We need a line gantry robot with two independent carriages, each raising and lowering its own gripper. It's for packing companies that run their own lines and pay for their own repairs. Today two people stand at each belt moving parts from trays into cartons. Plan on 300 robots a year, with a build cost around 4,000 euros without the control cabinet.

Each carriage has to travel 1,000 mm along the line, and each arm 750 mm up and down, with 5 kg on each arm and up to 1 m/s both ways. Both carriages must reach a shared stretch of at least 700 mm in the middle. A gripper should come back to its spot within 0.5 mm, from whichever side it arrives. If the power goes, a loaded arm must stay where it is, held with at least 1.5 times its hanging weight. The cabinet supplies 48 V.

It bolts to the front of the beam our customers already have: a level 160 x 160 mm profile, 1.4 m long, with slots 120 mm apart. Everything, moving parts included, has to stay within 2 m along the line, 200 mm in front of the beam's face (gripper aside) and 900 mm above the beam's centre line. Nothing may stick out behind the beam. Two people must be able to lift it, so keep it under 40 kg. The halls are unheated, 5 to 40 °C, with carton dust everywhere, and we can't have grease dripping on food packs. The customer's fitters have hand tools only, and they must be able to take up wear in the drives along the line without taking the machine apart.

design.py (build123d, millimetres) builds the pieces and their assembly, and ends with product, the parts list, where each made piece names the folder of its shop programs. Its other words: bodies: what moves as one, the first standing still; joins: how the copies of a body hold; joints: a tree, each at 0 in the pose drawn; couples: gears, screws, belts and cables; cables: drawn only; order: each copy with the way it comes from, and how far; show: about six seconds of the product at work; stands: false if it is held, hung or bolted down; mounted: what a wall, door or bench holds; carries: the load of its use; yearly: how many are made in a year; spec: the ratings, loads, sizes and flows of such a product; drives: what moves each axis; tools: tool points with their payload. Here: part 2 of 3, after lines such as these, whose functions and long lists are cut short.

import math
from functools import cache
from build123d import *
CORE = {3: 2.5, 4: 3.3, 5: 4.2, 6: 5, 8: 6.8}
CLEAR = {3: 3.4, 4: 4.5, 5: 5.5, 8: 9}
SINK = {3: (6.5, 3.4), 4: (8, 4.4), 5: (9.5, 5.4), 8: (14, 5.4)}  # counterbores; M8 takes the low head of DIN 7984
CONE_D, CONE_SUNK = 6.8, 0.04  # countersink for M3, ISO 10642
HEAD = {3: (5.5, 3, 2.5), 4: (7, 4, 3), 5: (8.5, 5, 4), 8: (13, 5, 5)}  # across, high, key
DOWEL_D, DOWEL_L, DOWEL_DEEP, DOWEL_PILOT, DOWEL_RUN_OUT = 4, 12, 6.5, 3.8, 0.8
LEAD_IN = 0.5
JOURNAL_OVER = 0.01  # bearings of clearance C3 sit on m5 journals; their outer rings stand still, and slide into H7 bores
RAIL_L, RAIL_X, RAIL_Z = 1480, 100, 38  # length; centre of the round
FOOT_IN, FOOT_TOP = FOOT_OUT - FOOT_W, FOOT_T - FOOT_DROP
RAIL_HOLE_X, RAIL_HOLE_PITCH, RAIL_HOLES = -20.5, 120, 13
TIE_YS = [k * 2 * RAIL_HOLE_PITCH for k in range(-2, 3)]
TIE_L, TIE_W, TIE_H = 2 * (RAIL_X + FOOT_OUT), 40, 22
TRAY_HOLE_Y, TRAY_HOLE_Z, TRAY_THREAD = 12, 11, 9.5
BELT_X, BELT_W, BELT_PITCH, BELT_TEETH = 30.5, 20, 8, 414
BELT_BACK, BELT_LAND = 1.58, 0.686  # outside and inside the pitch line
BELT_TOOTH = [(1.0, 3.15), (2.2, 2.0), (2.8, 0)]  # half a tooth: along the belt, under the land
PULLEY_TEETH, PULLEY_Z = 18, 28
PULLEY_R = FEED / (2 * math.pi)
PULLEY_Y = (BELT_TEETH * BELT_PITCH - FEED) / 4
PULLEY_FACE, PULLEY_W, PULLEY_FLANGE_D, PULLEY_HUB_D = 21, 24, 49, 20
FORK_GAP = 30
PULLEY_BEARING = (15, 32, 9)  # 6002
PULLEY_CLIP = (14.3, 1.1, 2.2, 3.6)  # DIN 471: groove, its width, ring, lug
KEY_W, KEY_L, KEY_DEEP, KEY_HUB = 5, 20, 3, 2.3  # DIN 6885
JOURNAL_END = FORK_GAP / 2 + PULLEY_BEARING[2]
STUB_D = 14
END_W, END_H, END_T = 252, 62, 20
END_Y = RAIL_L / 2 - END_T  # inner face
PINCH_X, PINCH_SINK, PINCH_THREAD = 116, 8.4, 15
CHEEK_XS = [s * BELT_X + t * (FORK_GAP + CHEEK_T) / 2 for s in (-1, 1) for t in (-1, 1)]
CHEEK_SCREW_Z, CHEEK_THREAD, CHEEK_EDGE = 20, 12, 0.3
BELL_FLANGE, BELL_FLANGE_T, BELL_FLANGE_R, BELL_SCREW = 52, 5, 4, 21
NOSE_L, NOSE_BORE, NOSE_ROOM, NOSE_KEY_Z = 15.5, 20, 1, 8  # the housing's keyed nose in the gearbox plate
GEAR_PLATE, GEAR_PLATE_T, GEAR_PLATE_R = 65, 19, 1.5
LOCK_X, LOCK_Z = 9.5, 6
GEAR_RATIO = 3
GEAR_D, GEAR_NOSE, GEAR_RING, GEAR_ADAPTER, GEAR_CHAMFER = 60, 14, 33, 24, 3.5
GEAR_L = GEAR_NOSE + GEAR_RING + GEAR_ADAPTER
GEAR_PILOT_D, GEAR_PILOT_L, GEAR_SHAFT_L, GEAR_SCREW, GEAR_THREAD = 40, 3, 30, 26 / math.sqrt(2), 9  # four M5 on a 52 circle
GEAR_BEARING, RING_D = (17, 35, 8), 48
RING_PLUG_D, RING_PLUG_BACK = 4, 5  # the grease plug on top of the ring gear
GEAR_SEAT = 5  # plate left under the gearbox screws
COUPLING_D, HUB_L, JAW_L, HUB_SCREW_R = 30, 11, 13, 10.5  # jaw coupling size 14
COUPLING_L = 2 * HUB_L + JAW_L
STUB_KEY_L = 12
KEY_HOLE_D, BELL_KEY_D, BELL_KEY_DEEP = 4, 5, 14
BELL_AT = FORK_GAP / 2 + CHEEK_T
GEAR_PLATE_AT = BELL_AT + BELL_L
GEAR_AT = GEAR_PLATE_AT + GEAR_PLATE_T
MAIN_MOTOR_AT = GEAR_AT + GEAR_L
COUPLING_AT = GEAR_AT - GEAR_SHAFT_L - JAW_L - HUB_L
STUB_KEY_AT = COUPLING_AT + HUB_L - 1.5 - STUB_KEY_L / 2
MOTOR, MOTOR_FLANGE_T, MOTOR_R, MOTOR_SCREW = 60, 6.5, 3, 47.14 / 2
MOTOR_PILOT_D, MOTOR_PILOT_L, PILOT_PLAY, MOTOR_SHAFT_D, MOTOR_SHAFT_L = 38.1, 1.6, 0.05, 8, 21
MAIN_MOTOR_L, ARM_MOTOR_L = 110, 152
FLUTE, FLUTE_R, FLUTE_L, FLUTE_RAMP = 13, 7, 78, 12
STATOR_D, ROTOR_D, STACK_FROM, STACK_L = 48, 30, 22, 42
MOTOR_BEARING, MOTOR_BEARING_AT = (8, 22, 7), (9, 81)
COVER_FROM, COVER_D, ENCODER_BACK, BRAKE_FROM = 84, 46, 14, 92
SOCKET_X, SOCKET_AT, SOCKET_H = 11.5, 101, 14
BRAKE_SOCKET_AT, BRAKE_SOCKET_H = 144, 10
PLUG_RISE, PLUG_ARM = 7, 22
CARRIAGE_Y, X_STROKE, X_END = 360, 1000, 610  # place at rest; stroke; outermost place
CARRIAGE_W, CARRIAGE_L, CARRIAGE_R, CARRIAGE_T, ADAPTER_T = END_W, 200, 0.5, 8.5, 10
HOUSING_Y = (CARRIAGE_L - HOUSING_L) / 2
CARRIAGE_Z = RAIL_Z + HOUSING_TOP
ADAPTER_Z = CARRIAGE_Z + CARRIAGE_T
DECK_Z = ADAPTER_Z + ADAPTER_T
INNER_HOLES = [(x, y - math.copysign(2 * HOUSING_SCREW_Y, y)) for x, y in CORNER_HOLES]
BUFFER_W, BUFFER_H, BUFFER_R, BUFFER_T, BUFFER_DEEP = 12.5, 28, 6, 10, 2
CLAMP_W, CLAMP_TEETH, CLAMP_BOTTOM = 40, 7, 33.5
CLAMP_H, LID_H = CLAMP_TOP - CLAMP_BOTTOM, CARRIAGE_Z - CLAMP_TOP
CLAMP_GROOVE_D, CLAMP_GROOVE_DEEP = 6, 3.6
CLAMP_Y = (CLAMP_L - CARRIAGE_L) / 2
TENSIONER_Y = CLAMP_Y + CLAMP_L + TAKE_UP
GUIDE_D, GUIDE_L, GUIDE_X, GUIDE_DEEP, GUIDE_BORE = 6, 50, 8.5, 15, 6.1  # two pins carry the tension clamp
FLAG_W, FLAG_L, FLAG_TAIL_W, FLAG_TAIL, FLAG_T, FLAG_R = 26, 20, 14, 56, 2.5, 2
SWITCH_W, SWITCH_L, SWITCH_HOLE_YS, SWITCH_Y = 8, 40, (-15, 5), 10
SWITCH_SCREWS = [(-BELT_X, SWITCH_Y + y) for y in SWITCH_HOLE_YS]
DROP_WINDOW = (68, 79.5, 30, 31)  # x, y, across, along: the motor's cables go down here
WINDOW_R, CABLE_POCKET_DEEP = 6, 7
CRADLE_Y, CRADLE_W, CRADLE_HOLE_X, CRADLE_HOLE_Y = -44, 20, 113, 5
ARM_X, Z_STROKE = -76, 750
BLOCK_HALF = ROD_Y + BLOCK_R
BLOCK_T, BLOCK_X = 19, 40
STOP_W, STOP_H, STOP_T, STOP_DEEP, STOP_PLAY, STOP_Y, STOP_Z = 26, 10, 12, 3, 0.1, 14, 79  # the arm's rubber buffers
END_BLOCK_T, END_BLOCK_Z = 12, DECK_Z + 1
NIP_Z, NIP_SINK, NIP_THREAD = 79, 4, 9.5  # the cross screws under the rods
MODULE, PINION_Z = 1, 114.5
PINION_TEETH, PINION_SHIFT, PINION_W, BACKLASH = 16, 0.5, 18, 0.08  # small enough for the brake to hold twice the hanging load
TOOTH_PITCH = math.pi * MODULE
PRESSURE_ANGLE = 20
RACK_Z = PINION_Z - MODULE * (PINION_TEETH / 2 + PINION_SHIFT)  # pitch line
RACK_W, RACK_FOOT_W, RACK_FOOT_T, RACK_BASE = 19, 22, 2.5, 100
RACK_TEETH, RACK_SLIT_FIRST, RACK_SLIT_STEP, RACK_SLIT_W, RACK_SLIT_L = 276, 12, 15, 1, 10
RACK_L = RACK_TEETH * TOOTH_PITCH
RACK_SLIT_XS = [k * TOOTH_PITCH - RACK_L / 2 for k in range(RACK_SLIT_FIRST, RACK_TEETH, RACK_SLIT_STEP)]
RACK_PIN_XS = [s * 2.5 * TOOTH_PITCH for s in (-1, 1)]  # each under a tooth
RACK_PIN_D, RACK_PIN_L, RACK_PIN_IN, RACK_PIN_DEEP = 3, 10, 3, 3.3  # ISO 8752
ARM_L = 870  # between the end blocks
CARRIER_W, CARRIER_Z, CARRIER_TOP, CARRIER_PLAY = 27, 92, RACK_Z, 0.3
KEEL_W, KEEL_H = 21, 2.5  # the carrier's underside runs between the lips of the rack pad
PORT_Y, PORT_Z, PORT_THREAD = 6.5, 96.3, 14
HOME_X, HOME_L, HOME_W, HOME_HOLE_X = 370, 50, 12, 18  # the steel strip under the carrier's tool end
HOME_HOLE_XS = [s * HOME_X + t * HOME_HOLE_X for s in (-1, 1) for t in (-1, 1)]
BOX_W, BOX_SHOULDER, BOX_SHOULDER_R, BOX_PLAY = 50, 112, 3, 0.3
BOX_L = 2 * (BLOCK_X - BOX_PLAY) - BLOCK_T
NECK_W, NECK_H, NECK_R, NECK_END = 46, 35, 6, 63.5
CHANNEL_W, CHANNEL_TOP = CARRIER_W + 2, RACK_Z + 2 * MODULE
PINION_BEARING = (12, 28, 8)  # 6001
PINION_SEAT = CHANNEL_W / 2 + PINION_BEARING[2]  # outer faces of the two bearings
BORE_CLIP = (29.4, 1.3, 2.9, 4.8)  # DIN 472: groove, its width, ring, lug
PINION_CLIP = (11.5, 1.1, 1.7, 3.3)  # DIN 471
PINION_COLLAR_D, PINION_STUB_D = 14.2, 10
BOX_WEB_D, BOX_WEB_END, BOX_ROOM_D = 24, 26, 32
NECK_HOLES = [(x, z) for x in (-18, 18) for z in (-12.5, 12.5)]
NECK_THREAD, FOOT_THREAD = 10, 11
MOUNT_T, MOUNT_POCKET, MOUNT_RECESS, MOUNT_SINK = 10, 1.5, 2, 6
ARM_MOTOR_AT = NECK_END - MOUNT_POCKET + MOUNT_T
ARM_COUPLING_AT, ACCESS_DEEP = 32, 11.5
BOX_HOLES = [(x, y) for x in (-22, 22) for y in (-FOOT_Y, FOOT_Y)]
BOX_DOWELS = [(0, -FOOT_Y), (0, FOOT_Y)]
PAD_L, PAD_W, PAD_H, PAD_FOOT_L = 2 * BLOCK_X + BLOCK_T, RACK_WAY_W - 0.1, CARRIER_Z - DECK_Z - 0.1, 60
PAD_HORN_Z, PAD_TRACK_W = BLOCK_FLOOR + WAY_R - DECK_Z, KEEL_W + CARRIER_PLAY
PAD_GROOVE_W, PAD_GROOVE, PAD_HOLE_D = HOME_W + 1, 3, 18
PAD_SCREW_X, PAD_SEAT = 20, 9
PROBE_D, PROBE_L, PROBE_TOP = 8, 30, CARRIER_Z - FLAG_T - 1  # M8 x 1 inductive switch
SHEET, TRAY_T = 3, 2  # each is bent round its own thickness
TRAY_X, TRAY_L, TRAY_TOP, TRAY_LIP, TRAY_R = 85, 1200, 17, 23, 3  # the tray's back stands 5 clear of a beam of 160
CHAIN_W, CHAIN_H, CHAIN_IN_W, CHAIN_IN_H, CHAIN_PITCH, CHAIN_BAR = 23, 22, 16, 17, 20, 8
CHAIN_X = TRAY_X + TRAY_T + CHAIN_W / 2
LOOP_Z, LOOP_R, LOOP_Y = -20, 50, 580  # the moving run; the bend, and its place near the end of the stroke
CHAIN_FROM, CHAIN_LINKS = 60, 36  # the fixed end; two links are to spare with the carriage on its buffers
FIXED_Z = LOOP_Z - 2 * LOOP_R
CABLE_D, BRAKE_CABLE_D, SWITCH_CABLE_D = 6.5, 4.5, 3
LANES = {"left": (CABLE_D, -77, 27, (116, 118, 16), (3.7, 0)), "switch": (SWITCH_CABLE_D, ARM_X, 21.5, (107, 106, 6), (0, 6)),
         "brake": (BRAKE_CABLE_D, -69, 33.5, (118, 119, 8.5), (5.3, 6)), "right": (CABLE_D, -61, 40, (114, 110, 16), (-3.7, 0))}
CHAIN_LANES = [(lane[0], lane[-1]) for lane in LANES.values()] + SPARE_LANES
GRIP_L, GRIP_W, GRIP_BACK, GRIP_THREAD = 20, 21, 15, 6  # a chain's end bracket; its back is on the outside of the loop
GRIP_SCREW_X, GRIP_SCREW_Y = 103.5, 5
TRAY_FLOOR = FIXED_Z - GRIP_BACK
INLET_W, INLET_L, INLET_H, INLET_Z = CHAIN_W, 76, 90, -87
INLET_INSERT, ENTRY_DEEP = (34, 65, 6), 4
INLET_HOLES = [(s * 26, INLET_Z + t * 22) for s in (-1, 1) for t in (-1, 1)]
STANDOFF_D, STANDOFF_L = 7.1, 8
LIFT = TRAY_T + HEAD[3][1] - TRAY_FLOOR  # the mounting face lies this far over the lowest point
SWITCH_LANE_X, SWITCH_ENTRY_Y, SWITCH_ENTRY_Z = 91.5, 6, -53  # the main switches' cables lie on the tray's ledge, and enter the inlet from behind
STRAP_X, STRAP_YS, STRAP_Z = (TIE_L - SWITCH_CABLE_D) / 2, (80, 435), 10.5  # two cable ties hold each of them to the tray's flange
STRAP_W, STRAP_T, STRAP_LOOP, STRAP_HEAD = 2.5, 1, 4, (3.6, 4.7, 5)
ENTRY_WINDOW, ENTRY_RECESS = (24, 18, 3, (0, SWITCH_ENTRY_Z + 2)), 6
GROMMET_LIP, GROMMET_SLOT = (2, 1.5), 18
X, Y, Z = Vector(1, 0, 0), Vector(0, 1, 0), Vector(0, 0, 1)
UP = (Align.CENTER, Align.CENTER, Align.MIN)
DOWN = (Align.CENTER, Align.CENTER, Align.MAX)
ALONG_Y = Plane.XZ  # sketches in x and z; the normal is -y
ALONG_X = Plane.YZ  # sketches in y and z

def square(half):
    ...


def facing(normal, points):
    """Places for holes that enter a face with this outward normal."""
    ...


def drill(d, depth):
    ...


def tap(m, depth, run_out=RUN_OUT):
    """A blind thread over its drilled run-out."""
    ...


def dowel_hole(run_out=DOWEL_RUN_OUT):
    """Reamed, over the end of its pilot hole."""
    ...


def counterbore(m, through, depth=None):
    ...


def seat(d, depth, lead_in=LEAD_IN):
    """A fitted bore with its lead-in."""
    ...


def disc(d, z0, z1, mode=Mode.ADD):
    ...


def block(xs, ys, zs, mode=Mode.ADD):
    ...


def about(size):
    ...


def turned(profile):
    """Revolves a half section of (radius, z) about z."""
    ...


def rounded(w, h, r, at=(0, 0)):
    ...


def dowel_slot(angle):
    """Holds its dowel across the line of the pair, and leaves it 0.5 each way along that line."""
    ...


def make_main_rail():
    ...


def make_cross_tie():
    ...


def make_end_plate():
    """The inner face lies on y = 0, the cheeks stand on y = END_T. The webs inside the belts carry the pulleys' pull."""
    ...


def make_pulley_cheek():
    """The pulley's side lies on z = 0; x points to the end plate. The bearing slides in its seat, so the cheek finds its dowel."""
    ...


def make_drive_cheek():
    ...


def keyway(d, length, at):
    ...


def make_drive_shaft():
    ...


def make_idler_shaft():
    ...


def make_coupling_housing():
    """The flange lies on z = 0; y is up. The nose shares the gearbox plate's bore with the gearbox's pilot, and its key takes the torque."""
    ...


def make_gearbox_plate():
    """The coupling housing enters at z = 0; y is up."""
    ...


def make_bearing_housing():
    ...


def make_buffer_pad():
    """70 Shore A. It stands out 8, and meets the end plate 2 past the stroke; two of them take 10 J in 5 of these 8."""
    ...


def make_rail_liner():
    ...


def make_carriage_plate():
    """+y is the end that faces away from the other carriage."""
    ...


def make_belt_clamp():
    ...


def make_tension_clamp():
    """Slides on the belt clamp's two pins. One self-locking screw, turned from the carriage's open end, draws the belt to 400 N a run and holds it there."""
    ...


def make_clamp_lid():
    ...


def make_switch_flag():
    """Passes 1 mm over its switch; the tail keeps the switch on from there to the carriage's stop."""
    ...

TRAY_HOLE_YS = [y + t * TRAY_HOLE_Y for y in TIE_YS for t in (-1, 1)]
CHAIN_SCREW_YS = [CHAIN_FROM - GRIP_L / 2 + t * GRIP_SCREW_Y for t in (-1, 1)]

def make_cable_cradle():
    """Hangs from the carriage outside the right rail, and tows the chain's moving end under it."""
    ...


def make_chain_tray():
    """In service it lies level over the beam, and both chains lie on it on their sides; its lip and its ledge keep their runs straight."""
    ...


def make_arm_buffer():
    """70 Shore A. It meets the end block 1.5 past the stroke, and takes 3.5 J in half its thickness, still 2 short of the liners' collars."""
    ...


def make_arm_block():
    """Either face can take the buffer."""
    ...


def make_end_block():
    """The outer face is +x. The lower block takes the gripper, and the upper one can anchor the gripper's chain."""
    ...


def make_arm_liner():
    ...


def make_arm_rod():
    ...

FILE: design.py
def carrier_section():
    with BuildSketch() as section:
        with Locations((0, CARRIER_TOP)):
            RectangleRounded(CARRIER_W, CARRIER_TOP - CARRIER_Z - KEEL_H, 0.8, align=(Align.CENTER, Align.MAX))
            RectangleRounded(KEEL_W, CARRIER_TOP - CARRIER_Z, 0.4, align=(Align.CENTER, Align.MAX))
        with Locations((0, RACK_BASE)):
            Rectangle(RACK_FOOT_W + 2 * CARRIER_PLAY, RACK_FOOT_T + CARRIER_PLAY, align=(Align.CENTER, Align.MIN), mode=Mode.SUBTRACT)
            Rectangle(RACK_W + 2 * CARRIER_PLAY, CARRIER_TOP, align=(Align.CENTER, Align.MIN), mode=Mode.SUBTRACT)
        with Locations((-PORT_Y, PORT_Z), (PORT_Y, PORT_Z)):
            Circle(CORE[4] / 2, mode=Mode.SUBTRACT)
    return section.sketch


def make_rack_carrier():
    with BuildPart() as carrier:
        extrude(ALONG_X * carrier_section(), ARM_L / 2, both=True)
        for s in (-1, 1):
            with facing(s * X, [(s * ARM_L / 2, t * PORT_Y, PORT_Z) for t in (-1, 1)]):
                drill(4, PORT_THREAD)
        with facing(-Z, [(x, 0, CARRIER_Z) for x in HOME_HOLE_XS]):
            drill(3, RACK_BASE - CARRIER_Z)
        with facing(-Z, [(x, 0, CARRIER_Z) for x in RACK_PIN_XS]):
            drill(RACK_PIN_D, RACK_BASE - CARRIER_Z)
    return carrier.part


def make_arm_flag():
    """Keeps the arm's switch on over the top 30 of the stroke and on to the stop, and nowhere else: off always means that home lies upward."""
    with BuildPart() as flag:
        extrude(rounded(HOME_L, HOME_W, FLAG_R), FLAG_T)
        with facing(Z, [(s * HOME_HOLE_X, 0, FLAG_T) for s in (-1, 1)]):
            CounterSinkHole(CLEAR[3] / 2, CONE_D / 2, FLAG_T, 90)
    return flag.part


def rack_section():
    """A tee whose foot slides into the carrier."""
    half = [(RACK_FOOT_W / 2, RACK_BASE), (RACK_FOOT_W / 2, RACK_BASE + RACK_FOOT_T), (RACK_W / 2, RACK_BASE + RACK_FOOT_T), (RACK_W / 2, RACK_Z + MODULE)]
    with BuildSketch() as section:
        Polygon(*half, *[(-y, z) for y, z in half[::-1]], align=None)
    return section.sketch


def make_rack():
    """It ends in the middle of a tooth gap. Two pins hold it at its middle, and each end has 1.5 to grow, enough for 38 K."""
    top, root = RACK_Z + MODULE, RACK_Z - 1.25 * MODULE
    gap = lambda z: TOOTH_PITCH / 4 + BACKLASH / 2 + (z - RACK_Z) * math.tan(math.radians(PRESSURE_ANGLE))
    tooth = [(gap(root), root), (gap(top), top), (TOOTH_PITCH - gap(top), top), (TOOTH_PITCH - gap(root), root)]
    side = [(RACK_L, root), (RACK_L, RACK_BASE), (0, RACK_BASE), (0, root)] + [(k * TOOTH_PITCH + x, z) for k in range(RACK_TEETH) for x, z in tooth]
    side = [(x - RACK_L / 2, -RACK_W / 2, z) for x, z in side]
    with BuildPart() as slit:
        with BuildSketch():
            SlotOverall(RACK_SLIT_L, RACK_SLIT_W, rotation=90)
        extrude(amount=top - RACK_BASE)
    with BuildPart() as rack:
        extrude(Face(Wire.make_polygon(side)), RACK_W, dir=Y)
        block(about(RACK_L), about(RACK_FOOT_W), (RACK_BASE, RACK_BASE + RACK_FOOT_T))
        add([Pos(x, 0, RACK_BASE) * slit.part for x in RACK_SLIT_XS], mode=Mode.SUBTRACT)
        with facing(-Z, [(x, 0, RACK_BASE) for x in RACK_PIN_XS]):
            drill(RACK_PIN_D, RACK_PIN_DEEP)
    return rack.part


def neck_outline(play=0):
    return rounded(NECK_W + 2 * play, NECK_H + 2 * play, NECK_R + play, (0, PINION_Z))


def box_outline():
    with BuildSketch() as outline:
        with Locations((0, DECK_Z)):
            Rectangle(BOX_L, BOX_SHOULDER - DECK_Z, align=(Align.CENTER, Align.MIN))
        fillet(outline.vertices().group_by(Axis.Y)[-1], BOX_SHOULDER_R)
        add(neck_outline())
    return outline.sketch


ACCESS = (HUB_SCREW_R, ARM_COUPLING_AT + HUB_L / 2, PINION_Z + NECK_H / 2)  # the key's way to the coupling


def make_pinion_housing():
    with BuildPart() as housing:
        extrude(ALONG_Y * box_outline(), BOX_W / 2, both=True)
        chamfer(housing.edges().filter_by(Axis.Y).group_by(Axis.Z)[0], LEAD_IN)  # it is lowered between the arm blocks
        extrude(ALONG_Y * neck_outline(), NECK_END, dir=Y)
        block(about(BOX_L), about(CHANNEL_W), (DECK_Z, CHANNEL_TOP), Mode.SUBTRACT)  # it bridges the rack
        with facing(-Y, [(0, -BOX_W / 2, PINION_Z)]):
            seat(PINION_BEARING[1], BOX_W / 2 + PINION_SEAT)
            drill(BOX_WEB_D, BOX_W / 2 + BOX_WEB_END)
        with facing(-Y, [(0, -PINION_SEAT - BORE_CLIP[1], PINION_Z)]):
            drill(BORE_CLIP[0], BORE_CLIP[1])
        with facing(Y, [(0, NECK_END, PINION_Z)]):
            drill(BOX_ROOM_D, NECK_END - BOX_WEB_END)
        with facing(Y, [(x, NECK_END, PINION_Z + z) for x, z in NECK_HOLES]):
            tap(4, NECK_THREAD)
        with facing(Z, [ACCESS]):
            drill(KEY_HOLE_D, ACCESS_DEEP)
        with facing(-Z, [(x, y, DECK_Z) for x, y in BOX_HOLES]):
            tap(5, FOOT_THREAD)
        datum, second = [(x, y, DECK_Z) for x, y in BOX_DOWELS]
        with facing(-Z, [datum]):
            dowel_hole()
        extrude(Pos(second) * dowel_slot(90), DOWEL_DEEP, mode=Mode.SUBTRACT)
    return housing.part


def neck_pocket():
    return Pos(0, -PINION_Z) * neck_outline(0.05)


def make_motor_flange():
    """The motor's side is z = 0; the housing's neck sits in a pocket on the other."""
    with BuildPart() as flange:
        extrude(rounded(MOTOR, MOTOR, MOTOR_R), -MOUNT_T)
        extrude(Plane.XY.offset(-MOUNT_T) * neck_pocket(), MOUNT_POCKET, mode=Mode.SUBTRACT)
        drill(BOX_ROOM_D, MOUNT_T)
        seat(MOTOR_PILOT_D + PILOT_PLAY, MOUNT_RECESS)
        with Locations(*NECK_HOLES):
            counterbore(4, MOUNT_T, MOUNT_SINK)
        with Locations(*square(MOTOR_SCREW)):
            drill(5, MOUNT_T)
    return flange.part


def pinion_outline():
    r = MODULE * PINION_TEETH / 2
    base, tip, root = r * math.cos(math.radians(PRESSURE_ANGLE)), r + (1 + PINION_SHIFT) * MODULE, r - (1.25 - PINION_SHIFT) * MODULE
    thickness = TOOTH_PITCH / 2 + 2 * PINION_SHIFT * MODULE * math.tan(math.radians(PRESSURE_ANGLE)) - BACKLASH
    involute = lambda radius: math.tan(math.acos(base / radius)) - math.acos(base / radius)
    half = lambda radius: math.degrees(thickness / (2 * r) + involute(r) - involute(max(radius, base)))
    at = lambda radius, angle: Vector(radius, 0).rotate(Axis.Z, angle)
    with BuildSketch() as wheel:
        with BuildLine():
            for k in range(PINION_TEETH):
                a, step = 360 * k / PINION_TEETH, 360 / PINION_TEETH
                for s in (-1, 1):
                    Line(at(root, a + s * half(root)), at(base, a + s * half(base)))
                    for low, high in ((base, r), (r, tip)):
                        ThreePointArc(*[at(q, a + s * half(q)) for q in (low, (low + high) / 2, high)])
                ThreePointArc(at(tip, a - half(tip)), at(tip, a), at(tip, a + half(tip)))
                ThreePointArc(at(root, a + half(root)), at(root, a + step / 2), at(root, a + step - half(root)))
        make_face()
    return wheel.sketch


def pinion_profile(blank_d):
    r, groove, collar, stub = (PINION_BEARING[0] + JOURNAL_OVER) / 2, PINION_CLIP[0] / 2, PINION_COLLAR_D / 2, PINION_STUB_D / 2
    inner, end, tip = CHANNEL_W / 2, BOX_W / 2, ARM_COUPLING_AT + HUB_L
    half = [(blank_d / 2, PINION_W / 2), (collar, PINION_W / 2), (collar, inner), (r, inner), (r, PINION_SEAT), (groove, PINION_SEAT), (groove, PINION_SEAT + PINION_CLIP[1]), (r, PINION_SEAT + PINION_CLIP[1]),
            (r, end - LEAD_IN), (r - LEAD_IN, end)]
    return [(0, -end)] + [(x, -z) for x, z in half[::-1]] + half + [(stub, end), (stub, tip - LEAD_IN), (stub - LEAD_IN, tip), (0, tip)]


def make_pinion_shaft():
    with BuildPart() as shaft:
        turned(pinion_profile(PINION_COLLAR_D + 0.1))
        extrude(pinion_outline(), PINION_W / 2, both=True)
    return shaft.part


def make_rack_pad():
    """Bears the carrier against the tooth force, and stands round the arm's switch. Its lips guide the carrier sideways, and reach into both arm blocks, which back them."""
    with BuildPart() as pad:
        Box(PAD_L, PAD_W, PAD_H + KEEL_H, align=UP)
        block(about(PAD_L), about(PAD_TRACK_W), (PAD_H, PAD_H + KEEL_H), Mode.SUBTRACT)
        block(about(PAD_L), about(PAD_GROOVE_W), (PAD_H - PAD_GROOVE, PAD_H), Mode.SUBTRACT)
        for s in (-1, 1):
            block((s * PAD_FOOT_L / 2, s * PAD_L), about(PAD_W), (0, PAD_HORN_Z), Mode.SUBTRACT)
        with facing(Z, [(0, 0, PAD_H)]):
            drill(PAD_HOLE_D, PAD_H)
        with facing(Z, [(s * PAD_SCREW_X, 0, PAD_H) for s in (-1, 1)]):
            counterbore(4, PAD_H, PAD_H - PAD_SEAT)
    return pad.part


# ================================================================ bought parts
def hexagon_socket(key, top, depth):
    with BuildSketch(Plane.XY.offset(top)) as socket:
        RegularPolygon(key / 2, 6, major_radius=False)
    extrude(socket.sketch, -depth, mode=Mode.SUBTRACT)


def shank(m, length):
    tip = min(0.12 * m, 0.6)
    return [(0, -length), (m / 2 - tip, -length), (m / 2, tip - length)]


@cache
def make_cap_screw(m, length, head=None):
    d, h, key = head or HEAD[m]
    with BuildPart() as screw:
        turned(shank(m, length) + [(m / 2, 0), (d / 2, 0), (d / 2, 0.9 * h), (d / 2 - 0.1 * h, h), (0, h)])
        hexagon_socket(key, h, 0.55 * h)
    return screw.part


@cache
def make_button_screw(m, length):
    with BuildPart() as screw:
        turned(shank(m, length) + [(m / 2, 0), (0.95 * m, 0), (0.95 * m, 0.08 * m), (0.75 * m, 0.35 * m), (0.45 * m, 0.55 * m), (0, 0.55 * m)])
        hexagon_socket(0.63 * m, 0.55 * m, 0.35 * m)
    return screw.part


@cache
def make_countersunk_screw(m, length):
    with BuildPart() as screw:
        turned(shank(m, length) + [(m / 2, -0.62 * m), (1.12 * m, 0), (0, 0)])
        hexagon_socket(2, 0, 0.44 * m)
    return screw.part


def make_dowel(d=DOWEL_D, length=DOWEL_L):
    with BuildPart() as pin:
        Cylinder(d / 2, length, align=UP)
        chamfer(pin.edges().filter_by(GeomType.CIRCLE), d / 10)
    return pin.part


def make_spring_pin():
    """Its slot faces x, the line of the load."""
    wall, slot = RACK_PIN_D / 5, 0.36
    with BuildPart() as pin:
        Cylinder(RACK_PIN_D / 2, RACK_PIN_L, align=DOWN)
        chamfer(pin.edges().filter_by(GeomType.CIRCLE), wall / 2)
        drill(RACK_PIN_D - 2 * wall, RACK_PIN_L)
        block((0, RACK_PIN_D), about(slot), (-RACK_PIN_L, 0), Mode.SUBTRACT)
    return pin.part


def make_standoff():
    with BuildPart() as standoff:
        disc(STANDOFF_D, 0, STANDOFF_L)
        disc(4, 0, STANDOFF_L, Mode.SUBTRACT)
    return standoff.part


def make_lock_nut():
    with BuildPart() as nut:
        with BuildSketch():
            RegularPolygon(6.5, 6, major_radius=False)
            Circle(PROBE_D / 2, mode=Mode.SUBTRACT)
        extrude(amount=4)
    return nut.part


def make_inner_ring(bearing):
    bore, outside, width = bearing
    with BuildPart() as ring:
        disc(bore + 0.32 * (outside - bore), 0, width)
        disc(bore, 0, width, Mode.SUBTRACT)
    return ring.part


def make_outer_ring(bearing):
    """With the balls and their seals, which stand back from the faces."""
    bore, outside, width = bearing
    inner, lip = (bore + 0.32 * (outside - bore)) / 2 + 0.05, (outside - 0.3 * (outside - bore)) / 2
    with BuildPart() as ring:
        turned([(lip, 0), (outside / 2, 0), (outside / 2, width), (lip, width), (lip, width - 0.3), (inner, width - 0.3), (inner, 0.3), (lip, 0.3)])
    return ring.part


def make_shaft_circlip(clip):
    groove, slot, band, lug = clip
    inner, gap, wide = groove / 2, 2.6, 3.2
    with BuildPart() as ring:
        with BuildSketch():
            with Locations((0, 0.2 * band)):
                Circle(inner + 0.8 * band)
            with Locations((0, -0.6 * inner)):
                Rectangle(gap + 2 * wide, inner + lug, align=(Align.CENTER, Align.MAX))
            Circle(inner + lug, mode=Mode.INTERSECT)
            Circle(inner, mode=Mode.SUBTRACT)
            Rectangle(gap, inner + 2 * lug, align=(Align.CENTER, Align.MAX), mode=Mode.SUBTRACT)
            with Locations(*[(s * (gap + wide) / 2, -math.sqrt((inner + lug / 2) ** 2 - ((gap + wide) / 2) ** 2)) for s in (-1, 1)]):
                Circle(0.85, mode=Mode.SUBTRACT)
        extrude(amount=slot - 0.1)
    return ring.part


def make_bore_circlip():
    groove, slot, band, lug = BORE_CLIP
    outer, gap, wide = groove / 2, 6, 4.5
    with BuildPart() as ring:
        with BuildSketch():
            Circle(outer)
            with Locations((0, -0.2 * band)):
                Circle(outer - 0.8 * band, mode=Mode.SUBTRACT)
            with Locations((0, lug - outer + 0.8)):
                Rectangle(gap + 2 * wide, lug + 1, align=(Align.CENTER, Align.MAX))
            Circle(outer, mode=Mode.INTERSECT)
            Rectangle(gap, 2 * outer, align=(Align.CENTER, Align.MAX), mode=Mode.SUBTRACT)
            with Locations(*[(s * (gap + wide) / 2, lug - outer - 1) for s in (-1, 1)]):
                Circle(1, mode=Mode.SUBTRACT)
        extrude(amount=slot - 0.1)
    return ring.part


def make_key(length):
    with BuildPart() as key:
        with BuildSketch():
            SlotOverall(length, KEY_W)
        extrude(amount=KEY_W)
    return key.part


def make_pulley():
    tips = PULLEY_R - BELT_LAND
    with BuildPart() as pulley:
        Cylinder(PULLEY_FLANGE_D / 2, PULLEY_W)
        Cylinder(PULLEY_FLANGE_D / 2, PULLEY_FACE, mode=Mode.SUBTRACT)
        with BuildSketch():
            Circle(tips)
            with PolarLocations(tips, PULLEY_TEETH, start_angle=90):
                SlotOverall(2 * CLAMP_GROOVE_DEEP, CLAMP_GROOVE_D - 0.3, mode=Mode.SUBTRACT)
        extrude(amount=PULLEY_FACE / 2, both=True)
        Cylinder(PULLEY_HUB_D / 2, FORK_GAP)
        Cylinder(PULLEY_BEARING[0] / 2, FORK_GAP, mode=Mode.SUBTRACT)
        block((0, PULLEY_BEARING[0] / 2 + KEY_HUB), about(KEY_W), about(FORK_GAP), Mode.SUBTRACT)
    return pulley.part


def belt_point(s, h):
    """s along the pitch line from the top of the idler, h outside it, as (y, z) about the belt's middle."""
    lap, s = divmod(s, BELT_TEETH * BELT_PITCH / 2)
    way, turn = 1 - 2 * (lap % 2), max(s - 2 * PULLEY_Y, 0) / PULLEY_R
    return way * (min(s, 2 * PULLEY_Y) - PULLEY_Y + (PULLEY_R + h) * math.sin(turn)), way * (PULLEY_R + h) * math.cos(turn)


def make_belt():
    """Cut from the roll; each end lies flush with its clamp's inner face."""
    tooth = [(-u, depth) for u, depth in BELT_TOOTH[::-1]] + BELT_TOOTH
    inside = [(0, *belt_point(k * BELT_PITCH + u, -BELT_LAND - depth)) for k in range(BELT_TEETH) for u, depth in tooth]
    back = ALONG_X * SlotCenterToCenter(2 * PULLEY_Y, 2 * (PULLEY_R + BELT_BACK))
    with BuildPart() as belt:
        extrude(Face(back.wire(), [Wire.make_polygon(inside)]).translate(-X * BELT_W / 2), BELT_W, dir=X)
    return belt.part


def jaws(grow):
    """Two opposite jaws of a coupling, about x."""
    with BuildSketch() as pair:
        for a in (0, 180):
            Polygon((0, 0), *[tuple(Vector(COUPLING_D, 0).rotate(Axis.Z, a + s * 28))[:2] for s in (-1, 1)], align=None)
        Circle(COUPLING_D / 2 + grow, mode=Mode.INTERSECT)
        Circle(8.5, mode=Mode.SUBTRACT)
    return pair.sketch


def make_coupling_hub(bore, keyed=False):
    """Slit toward -x, with a clamp screw whose head faces +y; the jaws point along +z."""
    with BuildPart() as hub:
        disc(COUPLING_D, 0, HUB_L)
        disc(bore, 0, HUB_L, Mode.SUBTRACT)
        block((0, -COUPLING_D), about(1), (0, HUB_L), Mode.SUBTRACT)
        if keyed:
            block((0, bore / 2 + KEY_HUB), about(KEY_W), (0, HUB_L), Mode.SUBTRACT)
        with facing(Y, [(-HUB_SCREW_R, COUPLING_D / 2, HUB_L / 2)]):
            drill(6, COUPLING_D / 2 - 4)
        with facing(Y, [(-HUB_SCREW_R, 4, HUB_L / 2)]):
            add(make_cap_screw(3, 10))
        extrude(Plane.XY.offset(HUB_L) * Rot(0, 0, 45) * jaws(0), JAW_L - 1.5)
    return hub.part


def make_coupling_spider():
    with BuildPart() as spider:
        with BuildSketch():
            Circle(COUPLING_D / 2 - 0.2)
            Circle(5, mode=Mode.SUBTRACT)
            for a in (45, 135):
                add(Rot(0, 0, a) * jaws(1), mode=Mode.SUBTRACT)
        extrude(amount=JAW_L / 2 - 1.5, both=True)
    return spider.part


def make_gearbox_nose():
    """The gearbox's output face is z = 0, and the motor lies toward +z."""
    with BuildPart() as nose:
        disc(GEAR_D - 0.4, 0, GEAR_NOSE)
        disc(GEAR_PILOT_D - 0.03, -GEAR_PILOT_L, 0)
        disc(GEAR_BEARING[1], 1 - GEAR_PILOT_L, GEAR_NOSE, Mode.SUBTRACT)
        disc(GEAR_BEARING[0] + 1, -GEAR_PILOT_L, 0, Mode.SUBTRACT)
        with facing(-Z, [(x, y, 0) for x, y in square(GEAR_SCREW)]):
            drill(5, GEAR_THREAD)
    return nose.part


def plain_bearings(bearing, places):
    bore, outside, width = bearing
    ring = (outside - bore) / 7
    with BuildPart() as bearings:
        for z in places:
            disc(outside, z, z + width)
            disc(outside - 2 * ring, z, z + width, Mode.SUBTRACT)
            disc(bore + 2 * ring, z, z + width)
            disc(bore + 0.06, z, z + width, Mode.SUBTRACT)
            with Locations((0, 0, z + width / 2)):
                with PolarLocations((bore + outside) / 4, 8):
                    Cylinder(1.7 * ring, width / 2)
    return bearings.part


def make_gearbox_bearings():
    return plain_bearings(GEAR_BEARING, [1 - GEAR_PILOT_L, 1 - GEAR_PILOT_L + GEAR_BEARING[2]])


def make_gearbox_ring():
    with BuildPart() as ring:
        disc(GEAR_D, GEAR_NOSE, GEAR_NOSE + GEAR_RING)
        disc(RING_D + 0.4, GEAR_NOSE, GEAR_NOSE + GEAR_RING, Mode.SUBTRACT)
        with facing(Y, [(0, GEAR_D / 2, GEAR_NOSE + GEAR_RING - RING_PLUG_BACK)]):
            drill(RING_PLUG_D, 0.8)
            drill(RING_PLUG_D / 2, 2.5)
    return ring.part


def make_gearbox_adapter():
    with BuildPart() as adapter:
        block(about(MOTOR), about(MOTOR), (GEAR_L - GEAR_ADAPTER, GEAR_L))
        chamfer(adapter.edges().filter_by(Axis.Z), GEAR_CHAMFER)
        with facing(Z, [(0, 0, GEAR_L)]):
            drill(MOTOR_PILOT_D + PILOT_PLAY, MOUNT_RECESS)
            drill(28, GEAR_ADAPTER - 3)
            drill(16.1, GEAR_ADAPTER)
        with facing(Z, [(x, y, GEAR_L) for x, y in square(MOTOR_SCREW)]):
            drill(5, GEAR_THREAD + 1)
        with facing(Y, [(8, MOTOR / 2, GEAR_L - 15)]):  # the key's way to the input clamp
            drill(KEY_HOLE_D, MOTOR / 2 - 6)
    return adapter.part


SUN_D = RING_D / (GEAR_RATIO - 1)
PLANETS_FROM, PLANETS_TO = GEAR_NOSE + 10, GEAR_NOSE + 26


def make_gearbox_carrier():
    with BuildPart() as carrier:
        disc(STUB_D, -GEAR_SHAFT_L, -GEAR_PILOT_L)
        extrude(Rot(0, 0, 180) * keyway(STUB_D, KEY_L, 2 + KEY_L / 2 - GEAR_SHAFT_L), KEY_W)
        disc(GEAR_BEARING[0], -GEAR_PILOT_L, GEAR_NOSE + 1)
        disc(RING_D - 3, GEAR_NOSE + 1, PLANETS_FROM - 1)
        disc(RING_D - 3, PLANETS_TO + 1, PLANETS_TO + 5)
        disc(SUN_D + 2, PLANETS_TO + 1, PLANETS_TO + 5, Mode.SUBTRACT)
        with PolarLocations((RING_D + SUN_D) / 4, 3):
            disc((RING_D - SUN_D) / 2, PLANETS_FROM, PLANETS_TO)
            disc(5, PLANETS_FROM - 1, PLANETS_TO + 1)
    return carrier.part


def make_gearbox_sun():
    """Sun wheel with the slit clamp hub for the motor's shaft."""
    with BuildPart() as sun:
        disc(SUN_D - 0.4, PLANETS_FROM, PLANETS_TO)
        disc(16, PLANETS_TO, GEAR_L - 20)
        disc(25, GEAR_L - 20, GEAR_L - 8)
        disc(MOTOR_SHAFT_D, GEAR_L - MOTOR_SHAFT_L - 1, GEAR_L, Mode.SUBTRACT)
        block((0, 13), about(1), (GEAR_L - 20, GEAR_L), Mode.SUBTRACT)
        with facing(Y, [(8, 13, GEAR_L - 15)]):
            drill(6, 9)
        with facing(Y, [(8, 4, GEAR_L - 15)]):
            add(make_cap_screw(3, 10))
    return sun.part


def flute(x, y, out=0):
    """The room for a flange screw in one corner of a motor."""
    middle = MOTOR / 2 + out
    return rounded(2 * FLUTE, 2 * FLUTE, FLUTE_R, (x * middle, y * middle))


def make_motor_case(length):
    """The flange's face is z = 0, the shaft points along +z and the sockets along +y."""
    with BuildPart() as case:
        extrude(rounded(MOTOR, MOTOR, MOTOR_R), -length)
        for x in (-1, 1):
            extrude(Plane.XY.offset(-MOTOR_FLANGE_T) * flute(x, -1), -length, mode=Mode.SUBTRACT)
            extrude(Plane.XY.offset(-MOTOR_FLANGE_T) * flute(x, 1), MOTOR_FLANGE_T - FLUTE_L, mode=Mode.SUBTRACT)
            loft([Plane.XY.offset(-FLUTE_L) * flute(x, 1), Plane.XY.offset(-FLUTE_L - FLUTE_RAMP) * flute(x, 1, FLUTE_RAMP)], ruled=True, mode=Mode.SUBTRACT)
        disc(MOTOR_PILOT_D, 0, MOTOR_PILOT_L)
        with Locations(*square(MOTOR_SCREW)):
            drill(5.3, MOTOR_FLANGE_T)
        disc(STATOR_D, 8 - STACK_FROM, -STACK_FROM - STACK_L - 8, Mode.SUBTRACT)
        disc(COVER_D, -COVER_FROM, 2 - length, Mode.SUBTRACT)
        disc(MOTOR_BEARING[1], MOTOR_BEARING[2] - MOTOR_BEARING_AT[0], -MOTOR_BEARING_AT[1], Mode.SUBTRACT)
        disc(MOTOR_SHAFT_D + 0.2, MOTOR_PILOT_L, -COVER_FROM, Mode.SUBTRACT)
    return case.part


def make_motor_stator():
    with BuildPart() as stator:
        with BuildSketch(Plane.XY.offset(-STACK_FROM)):
            Circle(STATOR_D / 2)
            Circle(STATOR_D / 2 - 2.5, mode=Mode.SUBTRACT)
            for a in range(0, 180, 45):
                Rectangle(STATOR_D - 2, 6, rotation=a)
            Circle(ROTOR_D / 2 + 0.2, mode=Mode.SUBTRACT)
        extrude(amount=-STACK_L)
    return stator.part


def make_motor_coils():
    with BuildPart() as coils:
        with Locations((0, 0, -STACK_FROM - STACK_L / 2)):
            with PolarLocations(ROTOR_D / 2 + 3.3, 8):
                Box(4.4, 11.5, STACK_L + 10)
                Box(4.4, 6, STACK_L, mode=Mode.SUBTRACT)
    return coils.part


def make_motor_bearings():
    return plain_bearings(MOTOR_BEARING, [-z for z in MOTOR_BEARING_AT])


def make_motor_rotor(length):
    """With the encoder's disc, and in the long motor the brake's."""
    with BuildPart() as rotor:
        disc(MOTOR_SHAFT_D, MOTOR_SHAFT_L, ENCODER_BACK - 7 - length)
        disc(ROTOR_D, -STACK_FROM, -STACK_FROM - STACK_L)
        disc(26, ENCODER_BACK - 4 - length, ENCODER_BACK - 4.6 - length)
        if length == ARM_MOTOR_L:
            disc(36, -BRAKE_FROM - 3.1, -BRAKE_FROM - 6.1)
        block(about(MOTOR_SHAFT_D), (0.5 - MOTOR_SHAFT_D / 2, -MOTOR_SHAFT_D), (MOTOR_SHAFT_L - 15, MOTOR_SHAFT_L), Mode.SUBTRACT)
    return rotor.part


def make_encoder_board(length):
    """Its fork reads the rotor's disc."""
    back = ENCODER_BACK - length
    with BuildPart() as board:
        disc(COVER_D, back, back + 1.6)
        disc(MOTOR_SHAFT_D + 3, back, back + 1.6, Mode.SUBTRACT)
        block(about(12), (9, 18), (back - 8, back))
        block(about(12), (9, 13.5), (back - 5.3, back - 3.3), Mode.SUBTRACT)
        block(about(10), (-18, -12), (back - 1.7, back))
    return board.part


def make_motor_brake():
    """Counter plate, armature and magnet round the rotor's friction disc."""
    with BuildPart() as brake:
        disc(COVER_D, -BRAKE_FROM, -BRAKE_FROM - 32)
        disc(38, -BRAKE_FROM - 3, -BRAKE_FROM - 6.2, Mode.SUBTRACT)
        disc(14, -BRAKE_FROM, -BRAKE_FROM - 32, Mode.SUBTRACT)
    return brake.part

def make_socket(m, height, pins):
    """An A-coded M12 or M8 socket with pins, standing on z = 0."""
    with BuildPart() as socket:
        with BuildSketch():
            RegularPolygon(m / 2 + 1, 6, major_radius=False)
        extrude(amount=3)
        disc(m, 3, height)
        disc(0.72 * m, 5, height, Mode.SUBTRACT)
        with PolarLocations(0.22 * m, pins):
            disc(0.9, 5, height - 3)
        block((0.3 * m, 0.4 * m), about(1.2), (5, height))
    return socket.part


def make_plug(m, height):
    """An angled plug screwed onto such a socket; its cable leaves along +x."""
    bend = height + PLUG_RISE * m / 12
    with BuildPart() as plug:
        disc(m + 2.5, 5, height + 1)
        disc(m - 1, height + 1, bend + m / 2)
        with facing(X, [(0, 0, bend)]):
            Cone(m / 2 - 1, m / 2 - 1.7, PLUG_ARM * m / 12, align=UP)
        disc(m, 5, height, Mode.SUBTRACT)
    return plug.part


def make_main_switch():
    """It senses upward, at its +y end; the cable leaves at the other."""
    with BuildPart() as switch:
        Box(SWITCH_W, SWITCH_L, SWITCH_W, align=UP)
        with facing(Z, [(0, y, SWITCH_W) for y in SWITCH_HOLE_YS]):
            drill(3.2, SWITCH_W)
            drill(6, SWITCH_W / 2)
    return switch.part


def make_arm_switch():
    with BuildPart() as switch:
        Cylinder(PROBE_D / 2, PROBE_L, align=DOWN)
        chamfer(switch.edges().filter_by(GeomType.CIRCLE), LEAD_IN)
    return switch.part


def chain_end(thread_x):
    """A chain's end bracket, which clamps each cable. The chain's middle runs along y, and the bracket's back is up."""
    with BuildPart() as end:
        block(about(GRIP_W), about(GRIP_L), (-CHAIN_H / 2, GRIP_BACK))
        for d, (x, z) in CHAIN_LANES:
            with facing(Y, [(x, GRIP_L / 2, z)]):
                drill(d, GRIP_L)
        with facing(Z, [(thread_x, t * GRIP_SCREW_Y, GRIP_BACK) for t in (-1, 1)]):
            drill(3, GRIP_THREAD)
    return end.part


def make_cable_grip():
    """The chain's moving end."""
    return chain_end(GRIP_SCREW_X - CHAIN_X)


def chain_run(width, height):
    """A band of this section along the fixed run and round the bend."""
    with BuildPart() as band:
        with BuildSketch(ALONG_X):
            with BuildLine():
                Line((CHAIN_FROM, FIXED_Z), (LOOP_Y, FIXED_Z))
                CenterArc((LOOP_Y, LOOP_Z - LOOP_R), LOOP_R, -90, 180)
            trace(line_width=height)
        extrude(amount=width / 2, both=True)
    return band.part


def make_energy_chain():
    straight = [Pos(0, y + CHAIN_PITCH / 2, FIXED_Z) for y in range(CHAIN_FROM, LOOP_Y, CHAIN_PITCH)]
    in_bend = math.ceil(math.pi * LOOP_R / CHAIN_PITCH)
    bent = [Pos(0, LOOP_Y, LOOP_Z - LOOP_R) * Rot(180 * (k + 0.5) / in_bend, 0, 0) * Pos(0, 0, -LOOP_R) for k in range(in_bend)]
    with BuildPart() as chain:
        add(chain_run(CHAIN_W, CHAIN_H))
        add(chain_run(CHAIN_IN_W, CHAIN_IN_H), mode=Mode.SUBTRACT)
        with Locations(*straight, *bent):  # open between the crossbars
            Box(CHAIN_IN_W, CHAIN_PITCH - CHAIN_BAR, CHAIN_H + 4, mode=Mode.SUBTRACT)
        add(Pos(0, CHAIN_FROM - GRIP_L / 2, FIXED_Z) * Rot(180, 0, 0) * chain_end(0))
    return chain.part


def make_cable_grommet():
    """Split; it fills the adapter plate's window, and holds the motor's three cables where they bend down."""
    x, _, across, along = DROP_WINDOW
    with BuildPart() as grommet:
        extrude(rounded(across, along, WINDOW_R), -ADAPTER_T)
        extrude(rounded(across + 2 * GROMMET_LIP[0], along + 2 * GROMMET_LIP[0], WINDOW_R + GROMMET_LIP[0]), GROMMET_LIP[1])
        with BuildSketch():
            for kind in ("left", "brake", "right"):
                with Locations((LANES[kind][1] + x, 0)):
                    SlotCenterToCenter(GROMMET_SLOT, LANES[kind][0], rotation=90)
        extrude(amount=ADAPTER_T, both=True, mode=Mode.SUBTRACT)
    return grommet.part


def make_cable_tie():
    """Drawn tight round a switch's cable and the web between two holes of the tray, with its tail cut off."""
    r, (high, wide, long) = SWITCH_CABLE_D / 2, STRAP_HEAD
    with BuildSketch() as bundle:
        with Locations((TRAY_T / 2, 0)):
            Rectangle(SWITCH_CABLE_D + TRAY_T, STRAP_LOOP)
        fillet(bundle.vertices().group_by(Axis.X)[0], r)
    with BuildPart() as strap:
        with BuildSketch(ALONG_Y):
            add(bundle.sketch)
            offset(amount=STRAP_T)
            add(bundle.sketch, mode=Mode.SUBTRACT)
        extrude(amount=STRAP_W / 2, both=True)
        block((-r - high, -r), about(wide), about(long))
    return strap.part


def make_inlet():
    """The base's connector: the cabinet's cable plugs into its +x face."""
    back = TRAY_X + TRAY_T
    with BuildPart() as inlet:
        extrude(ALONG_X.offset(back) * rounded(INLET_L, INLET_H, 4, (0, INLET_Z)), INLET_W)
        face = ALONG_X.offset(back + INLET_W)
        extrude(face * rounded(*INLET_INSERT[:2], 3, (0, INLET_Z)), -INLET_INSERT[2], mode=Mode.SUBTRACT)
        with Locations(face.offset(-INLET_INSERT[2]) * Pos(0, INLET_Z)):
            with GridLocations(4.6, 5, 6, 12):
                Box(2, 2, 3, align=DOWN, mode=Mode.SUBTRACT)
        with facing(X, [(back + INLET_W, y, z) for y, z in INLET_HOLES]):
            counterbore(4, INLET_W)
        with facing(-X, [(back, y, z) for y, z in INLET_HOLES]):
            drill(STANDOFF_D + 0.4, STANDOFF_L - TRAY_T + 0.2)
        extrude(ALONG_X.offset(back) * rounded(*ENTRY_WINDOW), ENTRY_RECESS, mode=Mode.SUBTRACT)
        for s in (-1, 1):
            with facing(-X, [(back + ENTRY_RECESS, s * SWITCH_ENTRY_Y, SWITCH_ENTRY_Z)]):
                drill(SWITCH_CABLE_D, ENTRY_DEEP)
            for d, (x, z) in CHAIN_LANES:
                with facing(s * Y, [(CHAIN_X + x, s * INLET_L / 2, FIXED_Z - z)]):
                    drill(d, ENTRY_DEEP)
    return inlet.part


# ================================================================ places
def frame(origin, z, x):
    return Plane(origin=origin, x_dir=x, z_dir=z).location


def entering(normal, points):
    """Places for screws whose heads bear at these points, with the shank pointing against the normal."""
    return [Plane(origin=p, z_dir=normal).location for p in points]


def within(parents, places):
    return [parent * place for parent in parents for place in places]


BASE = Pos(0, 0, LIFT)
TURN = Rot(0, 0, 180)
FLIP = Rot(180, 0, 0)
RAILS = [BASE * turn * Pos(RAIL_X, 0, RAIL_Z) for turn in (TURN, Location())]
TIES = [BASE * Pos(0, y, 0) * (TURN if y < 0 else Location()) for y in TIE_YS]
ENDS = [BASE * turn * Pos(0, END_Y, 0) for turn in (Location(), TURN)]  # drive end, idler end
# a pulley's z points outward and its y up: left and right drive, then left and right idler
PULLEYS = [BASE * frame((s * BELT_X, e * PULLEY_Y, PULLEY_Z), s * X, s * Y) for e in (1, -1) for s in (-1, 1)]
DRIVES, IDLERS = PULLEYS[:2], PULLEYS[2:]
INNER_CHEEKS = [BASE * frame((s * (BELT_X - FORK_GAP / 2), e * PULLEY_Y, PULLEY_Z), s * X, -e * Y) for e in (1, -1) for s in (-1, 1)]
OUTER_CHEEKS = [BASE * frame((s * (BELT_X + FORK_GAP / 2), e * PULLEY_Y, PULLEY_Z), -s * X, -e * Y) for e in (1, -1) for s in (-1, 1)]
GEARBOXES = within(DRIVES, [Pos(0, 0, GEAR_AT)])
MAIN_MOTORS = within(DRIVES, [Pos(0, 0, MAIN_MOTOR_AT) * Rot(0, 180, 0)])
MAIN_COUPLINGS = within(DRIVES, [Pos(0, 0, COUPLING_AT)])
SIDES = (1, -1)  # carriage 1 is nearer the drive end
DECKS = [BASE * Pos(0, e * CARRIAGE_Y, 0) for e in SIDES]
CARRIAGES = [DECKS[0], DECKS[1] * TURN]
HOUSINGS = within(DECKS, [Pos(0, t * HOUSING_Y, 0) * turn * Pos(RAIL_X, 0, RAIL_Z) for turn in (TURN, Location()) for t in (-1, 1)])
BUFFERS = within(DECKS, [frame((s * RAIL_X, t * (CARRIAGE_L / 2 - BUFFER_DEEP), RAIL_Z), t * Y, s * X) for s in (-1, 1) for t in (-1, 1)])
CLAMPS = within(CARRIAGES, [Pos(-BELT_X, CLAMP_Y, CLAMP_BOTTOM)])
TENSIONERS = within(CARRIAGES, [Pos(-BELT_X, TENSIONER_Y, CLAMP_BOTTOM)])
CRADLES = [deck * Pos(0, e * CRADLE_Y, 0) for deck, e in zip(DECKS, SIDES)]
LIDS = [p * Pos(0, 0, CLAMP_H) for pair in zip(CLAMPS, TENSIONERS) for p in pair]
CHAINS = [BASE * Pos(CHAIN_X, 0, 0) * turn for turn in (Location(), TURN)]
ARMS = [DECKS[0] * Pos(ARM_X, 0, 0), DECKS[1] * Pos(ARM_X, 0, 0) * TURN]
PINIONS = within(ARMS, [frame((0, 0, PINION_Z), Y, -X)])  # z points to the motor, y up
ARM_MOTORS = within(PINIONS, [Pos(0, 0, ARM_MOTOR_AT) * Rot(0, 180, 0)])
ARM_COUPLINGS = within(PINIONS, [Pos(0, 0, ARM_COUPLING_AT)])
BLOCKS = within(DECKS, [Pos(ARM_X + s * BLOCK_X, 0, 0) for s in (-1, 1)])
ARM_BUFFERS = within(DECKS, [frame((ARM_X + s * (BLOCK_X + BLOCK_T / 2 - STOP_DEEP + STOP_T / 2) - STOP_T / 2, 0, 0), X, Y) for s in (-1, 1)])
HOME_FLAGS = within(DECKS, [Pos(ARM_X - HOME_X, 0, CARRIER_Z) * FLIP])
END_BLOCKS = within(ARMS, [turn * Pos((ARM_L + END_BLOCK_T) / 2, 0, 0) for turn in (Location(), TURN)])
NIPS = [Plane(origin=(0, s * (BLOCK_HALF - NIP_SINK), NIP_Z), z_dir=s * Y).location for s in (-1, 1)]
SOCKETS = [frame((s * SOCKET_X, MOTOR / 2, -SOCKET_AT), Y, -Z) for s in (-1, 1)]  # power, encoder
BRAKE_SOCKET = frame((0, MOTOR / 2, -BRAKE_SOCKET_AT), Y, -Z)
MOTOR_SCREWS = entering(-Z, [(x, y, -MOTOR_FLANGE_T) for x, y in square(MOTOR_SCREW)])
FAR_HUB = Pos(0, 0, COUPLING_L) * Rot(0, 180, 0)
SPIDER = Pos(0, 0, COUPLING_L / 2)

if __name__ == "__main__":
    rail, tie, end_plate, cheek, drive_cheek = make_main_rail(), make_cross_tie(), make_end_plate(), make_pulley_cheek(), make_drive_cheek()
    drive_shaft, idler_shaft, pulley, key, belt = make_drive_shaft(), make_idler_shaft(), make_pulley(), make_key(KEY_L), make_belt()
    bell, gear_plate, dowel = make_coupling_housing(), make_gearbox_plate(), make_dowel()
    housing, rail_liner, buffer, carriage_plate = make_bearing_housing(), make_rail_liner(), make_buffer_pad(), make_carriage_plate()
    belt_clamp, tension_clamp, lid, flag, cradle = make_belt_clamp(), make_tension_clamp(), make_clamp_lid(), make_switch_flag(), make_cable_cradle()
    arm_block, arm_liner, box, flange, pinion, pad = make_arm_block(), make_arm_liner(), make_pinion_housing(), make_motor_flange(), make_pinion_shaft(), make_rack_pad()
    rod, carrier, rack, end_block = make_arm_rod(), make_rack_carrier(), make_rack(), make_end_block()
    pulley_inner, pulley_outer, pulley_clip = make_inner_ring(PULLEY_BEARING), make_outer_ring(PULLEY_BEARING), make_shaft_circlip(PULLEY_CLIP)
    pinion_inner, pinion_outer, pinion_clip, bore_clip = make_inner_ring(PINION_BEARING), make_outer_ring(PINION_BEARING), make_shaft_circlip(PINION_CLIP), make_bore_circlip()
    main_hub, pinion_hub, motor_hub, spider = make_coupling_hub(STUB_D, True), make_coupling_hub(PINION_STUB_D), make_coupling_hub(MOTOR_SHAFT_D), make_coupling_spider()
    nose, gear_bearings, ring, adapter, planets, sun = make_gearbox_nose(), make_gearbox_bearings(), make_gearbox_ring(), make_gearbox_adapter(), make_gearbox_carrier(), make_gearbox_sun()
    stator, coils, motor_bearings, brake = make_motor_stator(), make_motor_coils(), make_motor_bearings(), make_motor_brake()
    main_case, main_rotor, main_encoder = make_motor_case(MAIN_MOTOR_L), make_motor_rotor(MAIN_MOTOR_L), make_encoder_board(MAIN_MOTOR_L)
    arm_case, arm_rotor, arm_encoder = make_motor_case(ARM_MOTOR_L), make_motor_rotor(ARM_MOTOR_L), make_encoder_board(ARM_MOTOR_L)
    power_socket, encoder_socket, brake_socket = make_socket(12, SOCKET_H, 5), make_socket(12, SOCKET_H, 8), make_socket(8, BRAKE_SOCKET_H, 3)
    plug, brake_plug, grip = make_plug(12, SOCKET_H), make_plug(8, BRAKE_SOCKET_H), make_cable_grip()
    main_switch, arm_switch, lock_nut, flag_screw = make_main_switch(), make_arm_switch(), make_lock_nut(), make_countersunk_screw(3, 8)
    chain, standoff, guide_pin, arm_buffer, arm_flag, rack_pin = make_energy_chain(), make_standoff(), make_dowel(GUIDE_D, GUIDE_L), make_arm_buffer(), make_arm_flag(), make_spring_pin()
    stub_key, cable_tie = make_key(STUB_KEY_L), make_cable_tie()
    both_ways = (Location(), FLIP)

    assembly = Compound(children=[
        *[p * rail for p in RAILS],  # Main rail
        *[p * tie for p in TIES],  # Cross tie
        *[p * make_cap_screw(8, 20) for p in within(RAILS, [Pos(RAIL_HOLE_X, y, FOOT_TOP - SINK[8][1]) for y in TIE_YS])],  # Rail screw
        *[p * end_plate for p in ENDS],  # End plate
        *[p * make_cap_screw(8, 30, (13, 8, 6)) for p in within(ENDS, [Pos(s * PINCH_X, END_T / 2, END_H - PINCH_SINK) for s in (-1, 1)])],  # Pinch screw
        *[p * cheek for p in INNER_CHEEKS + OUTER_CHEEKS[2:]],  # Pulley cheek
        *[p * drive_cheek for p in OUTER_CHEEKS[:2]],  # Drive cheek
        *[p * make_cap_screw(5, 25) for p in within(ENDS, entering(-Y, [(x, SINK[5][1], PULLEY_Z + t * CHEEK_SCREW_Z) for x in CHEEK_XS for t in (-1, 1)]))],  # Cheek screw
        *[p * dowel for p in within(ENDS, entering(Y, [(x, END_T - DOWEL_L / 2, PULLEY_Z) for x in CHEEK_XS]))],  # Cheek dowel
        *[p * drive_shaft for p in DRIVES],  # Drive shaft
        *[p * idler_shaft for p in IDLERS],  # Idler shaft
        *[p * pulley for p in PULLEYS],  # Pulley
        *[p * key for p in within(PULLEYS, [frame((PULLEY_BEARING[0] / 2 - KEY_DEEP, 0, 0), X, Z)])],  # Pulley key
        *[p * Pos(0, 0, FORK_GAP / 2) * pulley_inner for p in within(PULLEYS, both_ways)],  # Pulley bearing inner ring
        *[p * Pos(0, 0, FORK_GAP / 2) * pulley_outer for p in within(PULLEYS, both_ways)],  # Pulley bearing outer ring
        *[p * Pos(0, 0, JOURNAL_END) * pulley_clip for p in within(PULLEYS, both_ways)],  # Pulley circlip
        *[p * Pos(-BELT_X, 0, PULLEY_Z) * belt for p in (BASE, BASE * TURN)],  # Belt
        *[p * Pos(0, 0, BELL_AT) * bell for p in DRIVES],  # Coupling housing
        *[p * make_cap_screw(4, 12) for p in within(DRIVES, [Pos(x, y, BELL_AT + BELL_FLANGE_T) for x, y in square(BELL_SCREW)])],  # Coupling housing screw
        *[p * stub_key for p in within(DRIVES, [frame((STUB_D / 2 - KEY_DEEP, 0, STUB_KEY_AT), X, Z)])],  # Coupling key
        *[p * main_hub for p in within(MAIN_COUPLINGS, [Location(), FAR_HUB])],  # Main coupling hub
        *[p * SPIDER * spider for p in MAIN_COUPLINGS],  # Main coupling spider
        *[p * Pos(0, 0, GEAR_PLATE_AT) * gear_plate for p in DRIVES],  # Gearbox plate
        *[p * stub_key for p in within(DRIVES, [frame((GEAR_PILOT_D / 2 - KEY_DEEP, 0, GEAR_PLATE_AT + NOSE_KEY_Z), X, Z)])],  # Nose key
        *[p * make_cap_screw(4, 18) for p in within(DRIVES, entering(Y, [(s * LOCK_X, GEAR_PLATE / 2 - SINK[4][1], GEAR_PLATE_AT + LOCK_Z) for s in (-1, 1)]))],  # Lock screw
        *[p * make_cap_screw(5, 12) for p in within(GEARBOXES, entering(-Z, [(x, y, 0.4 - GEAR_SEAT) for x, y in square(GEAR_SCREW)]))],  # Gearbox screw
        *[p * nose for p in GEARBOXES],  # Gearbox nose
        *[p * gear_bearings for p in GEARBOXES],  # Gearbox bearings
        *[p * ring for p in GEARBOXES],  # Gearbox ring
        *[p * adapter for p in GEARBOXES],  # Gearbox adapter
        *[p * planets for p in GEARBOXES],  # Gearbox carrier
        *[p * sun for p in GEARBOXES],  # Gearbox sun
        *[p * main_case for p in MAIN_MOTORS],  # Main motor case
        *[p * stator for p in MAIN_MOTORS],  # Main motor stator
        *[p * coils for p in MAIN_MOTORS],  # Main motor coils
        *[p * motor_bearings for p in MAIN_MOTORS],  # Main motor bearings
        *[p * main_rotor for p in MAIN_MOTORS],  # Main motor rotor
        *[p * main_encoder for p in MAIN_MOTORS],  # Main motor encoder
        *[p * SOCKETS[0] * power_socket for p in MAIN_MOTORS],  # Main motor power socket
        *[p * SOCKETS[1] * encoder_socket for p in MAIN_MOTORS],  # Main motor encoder socket
        *[p * make_cap_screw(5, 14) for p in within(MAIN_MOTORS + ARM_MOTORS, MOTOR_SCREWS)],  # Motor screw
        *[p * Pos(-BELT_X, SWITCH_Y, TIE_H) * main_switch for p in (TIES[-1], TIES[0])],  # Main switch
        *[p * make_cap_screw(3, 8) for p in within((TIES[-1], TIES[0]), [Pos(x, y, TIE_H + SWITCH_W / 2) for x, y in SWITCH_SCREWS])],  # Switch screw
        BASE * make_chain_tray(),  # Chain tray-1
        *[p * make_button_screw(4, 10) for p in within([BASE], entering(X, [(TIE_L / 2 + TRAY_T, y, TRAY_HOLE_Z) for y in TRAY_HOLE_YS]))],  # Tray screw
        *[p * standoff for p in within([BASE], entering(X, [(TRAY_X, y, z) for y, z in INLET_HOLES]))],  # Inlet standoff
        BASE * make_inlet(),  # Inlet-1
        *[p * make_cap_screw(4, 20) for p in within([BASE], entering(X, [(TRAY_X + TRAY_T + INLET_W - SINK[4][1], y, z) for y, z in INLET_HOLES]))],  # Inlet screw
        *[p * chain for p in CHAINS],  # Energy chain
        *[p * make_cap_screw(3, 6) for p in within(CHAINS, entering(-Z, [(0, y, TRAY_FLOOR - TRAY_T) for y in CHAIN_SCREW_YS]))],  # Chain screw
        *[p * cable_tie for p in within([BASE], [Pos(STRAP_X, e * y, STRAP_Z) for e in SIDES for y in STRAP_YS])],  # Cable tie

        *[p * housing for p in HOUSINGS],  # Bearing housing
        *[p * Rot(90, 0, 0) * rail_liner for p in HOUSINGS],  # Rail liner
        *[p * buffer for p in BUFFERS],  # Buffer pad
        *[p * Pos(0, 0, CARRIAGE_Z) * carriage_plate for p in CARRIAGES],  # Carriage plate
        *[p * make_cap_screw(8, 16) for p in within(DECKS, [Pos(x, y, ADAPTER_Z - SINK[8][1]) for x, y in INNER_HOLES])],  # Housing screw
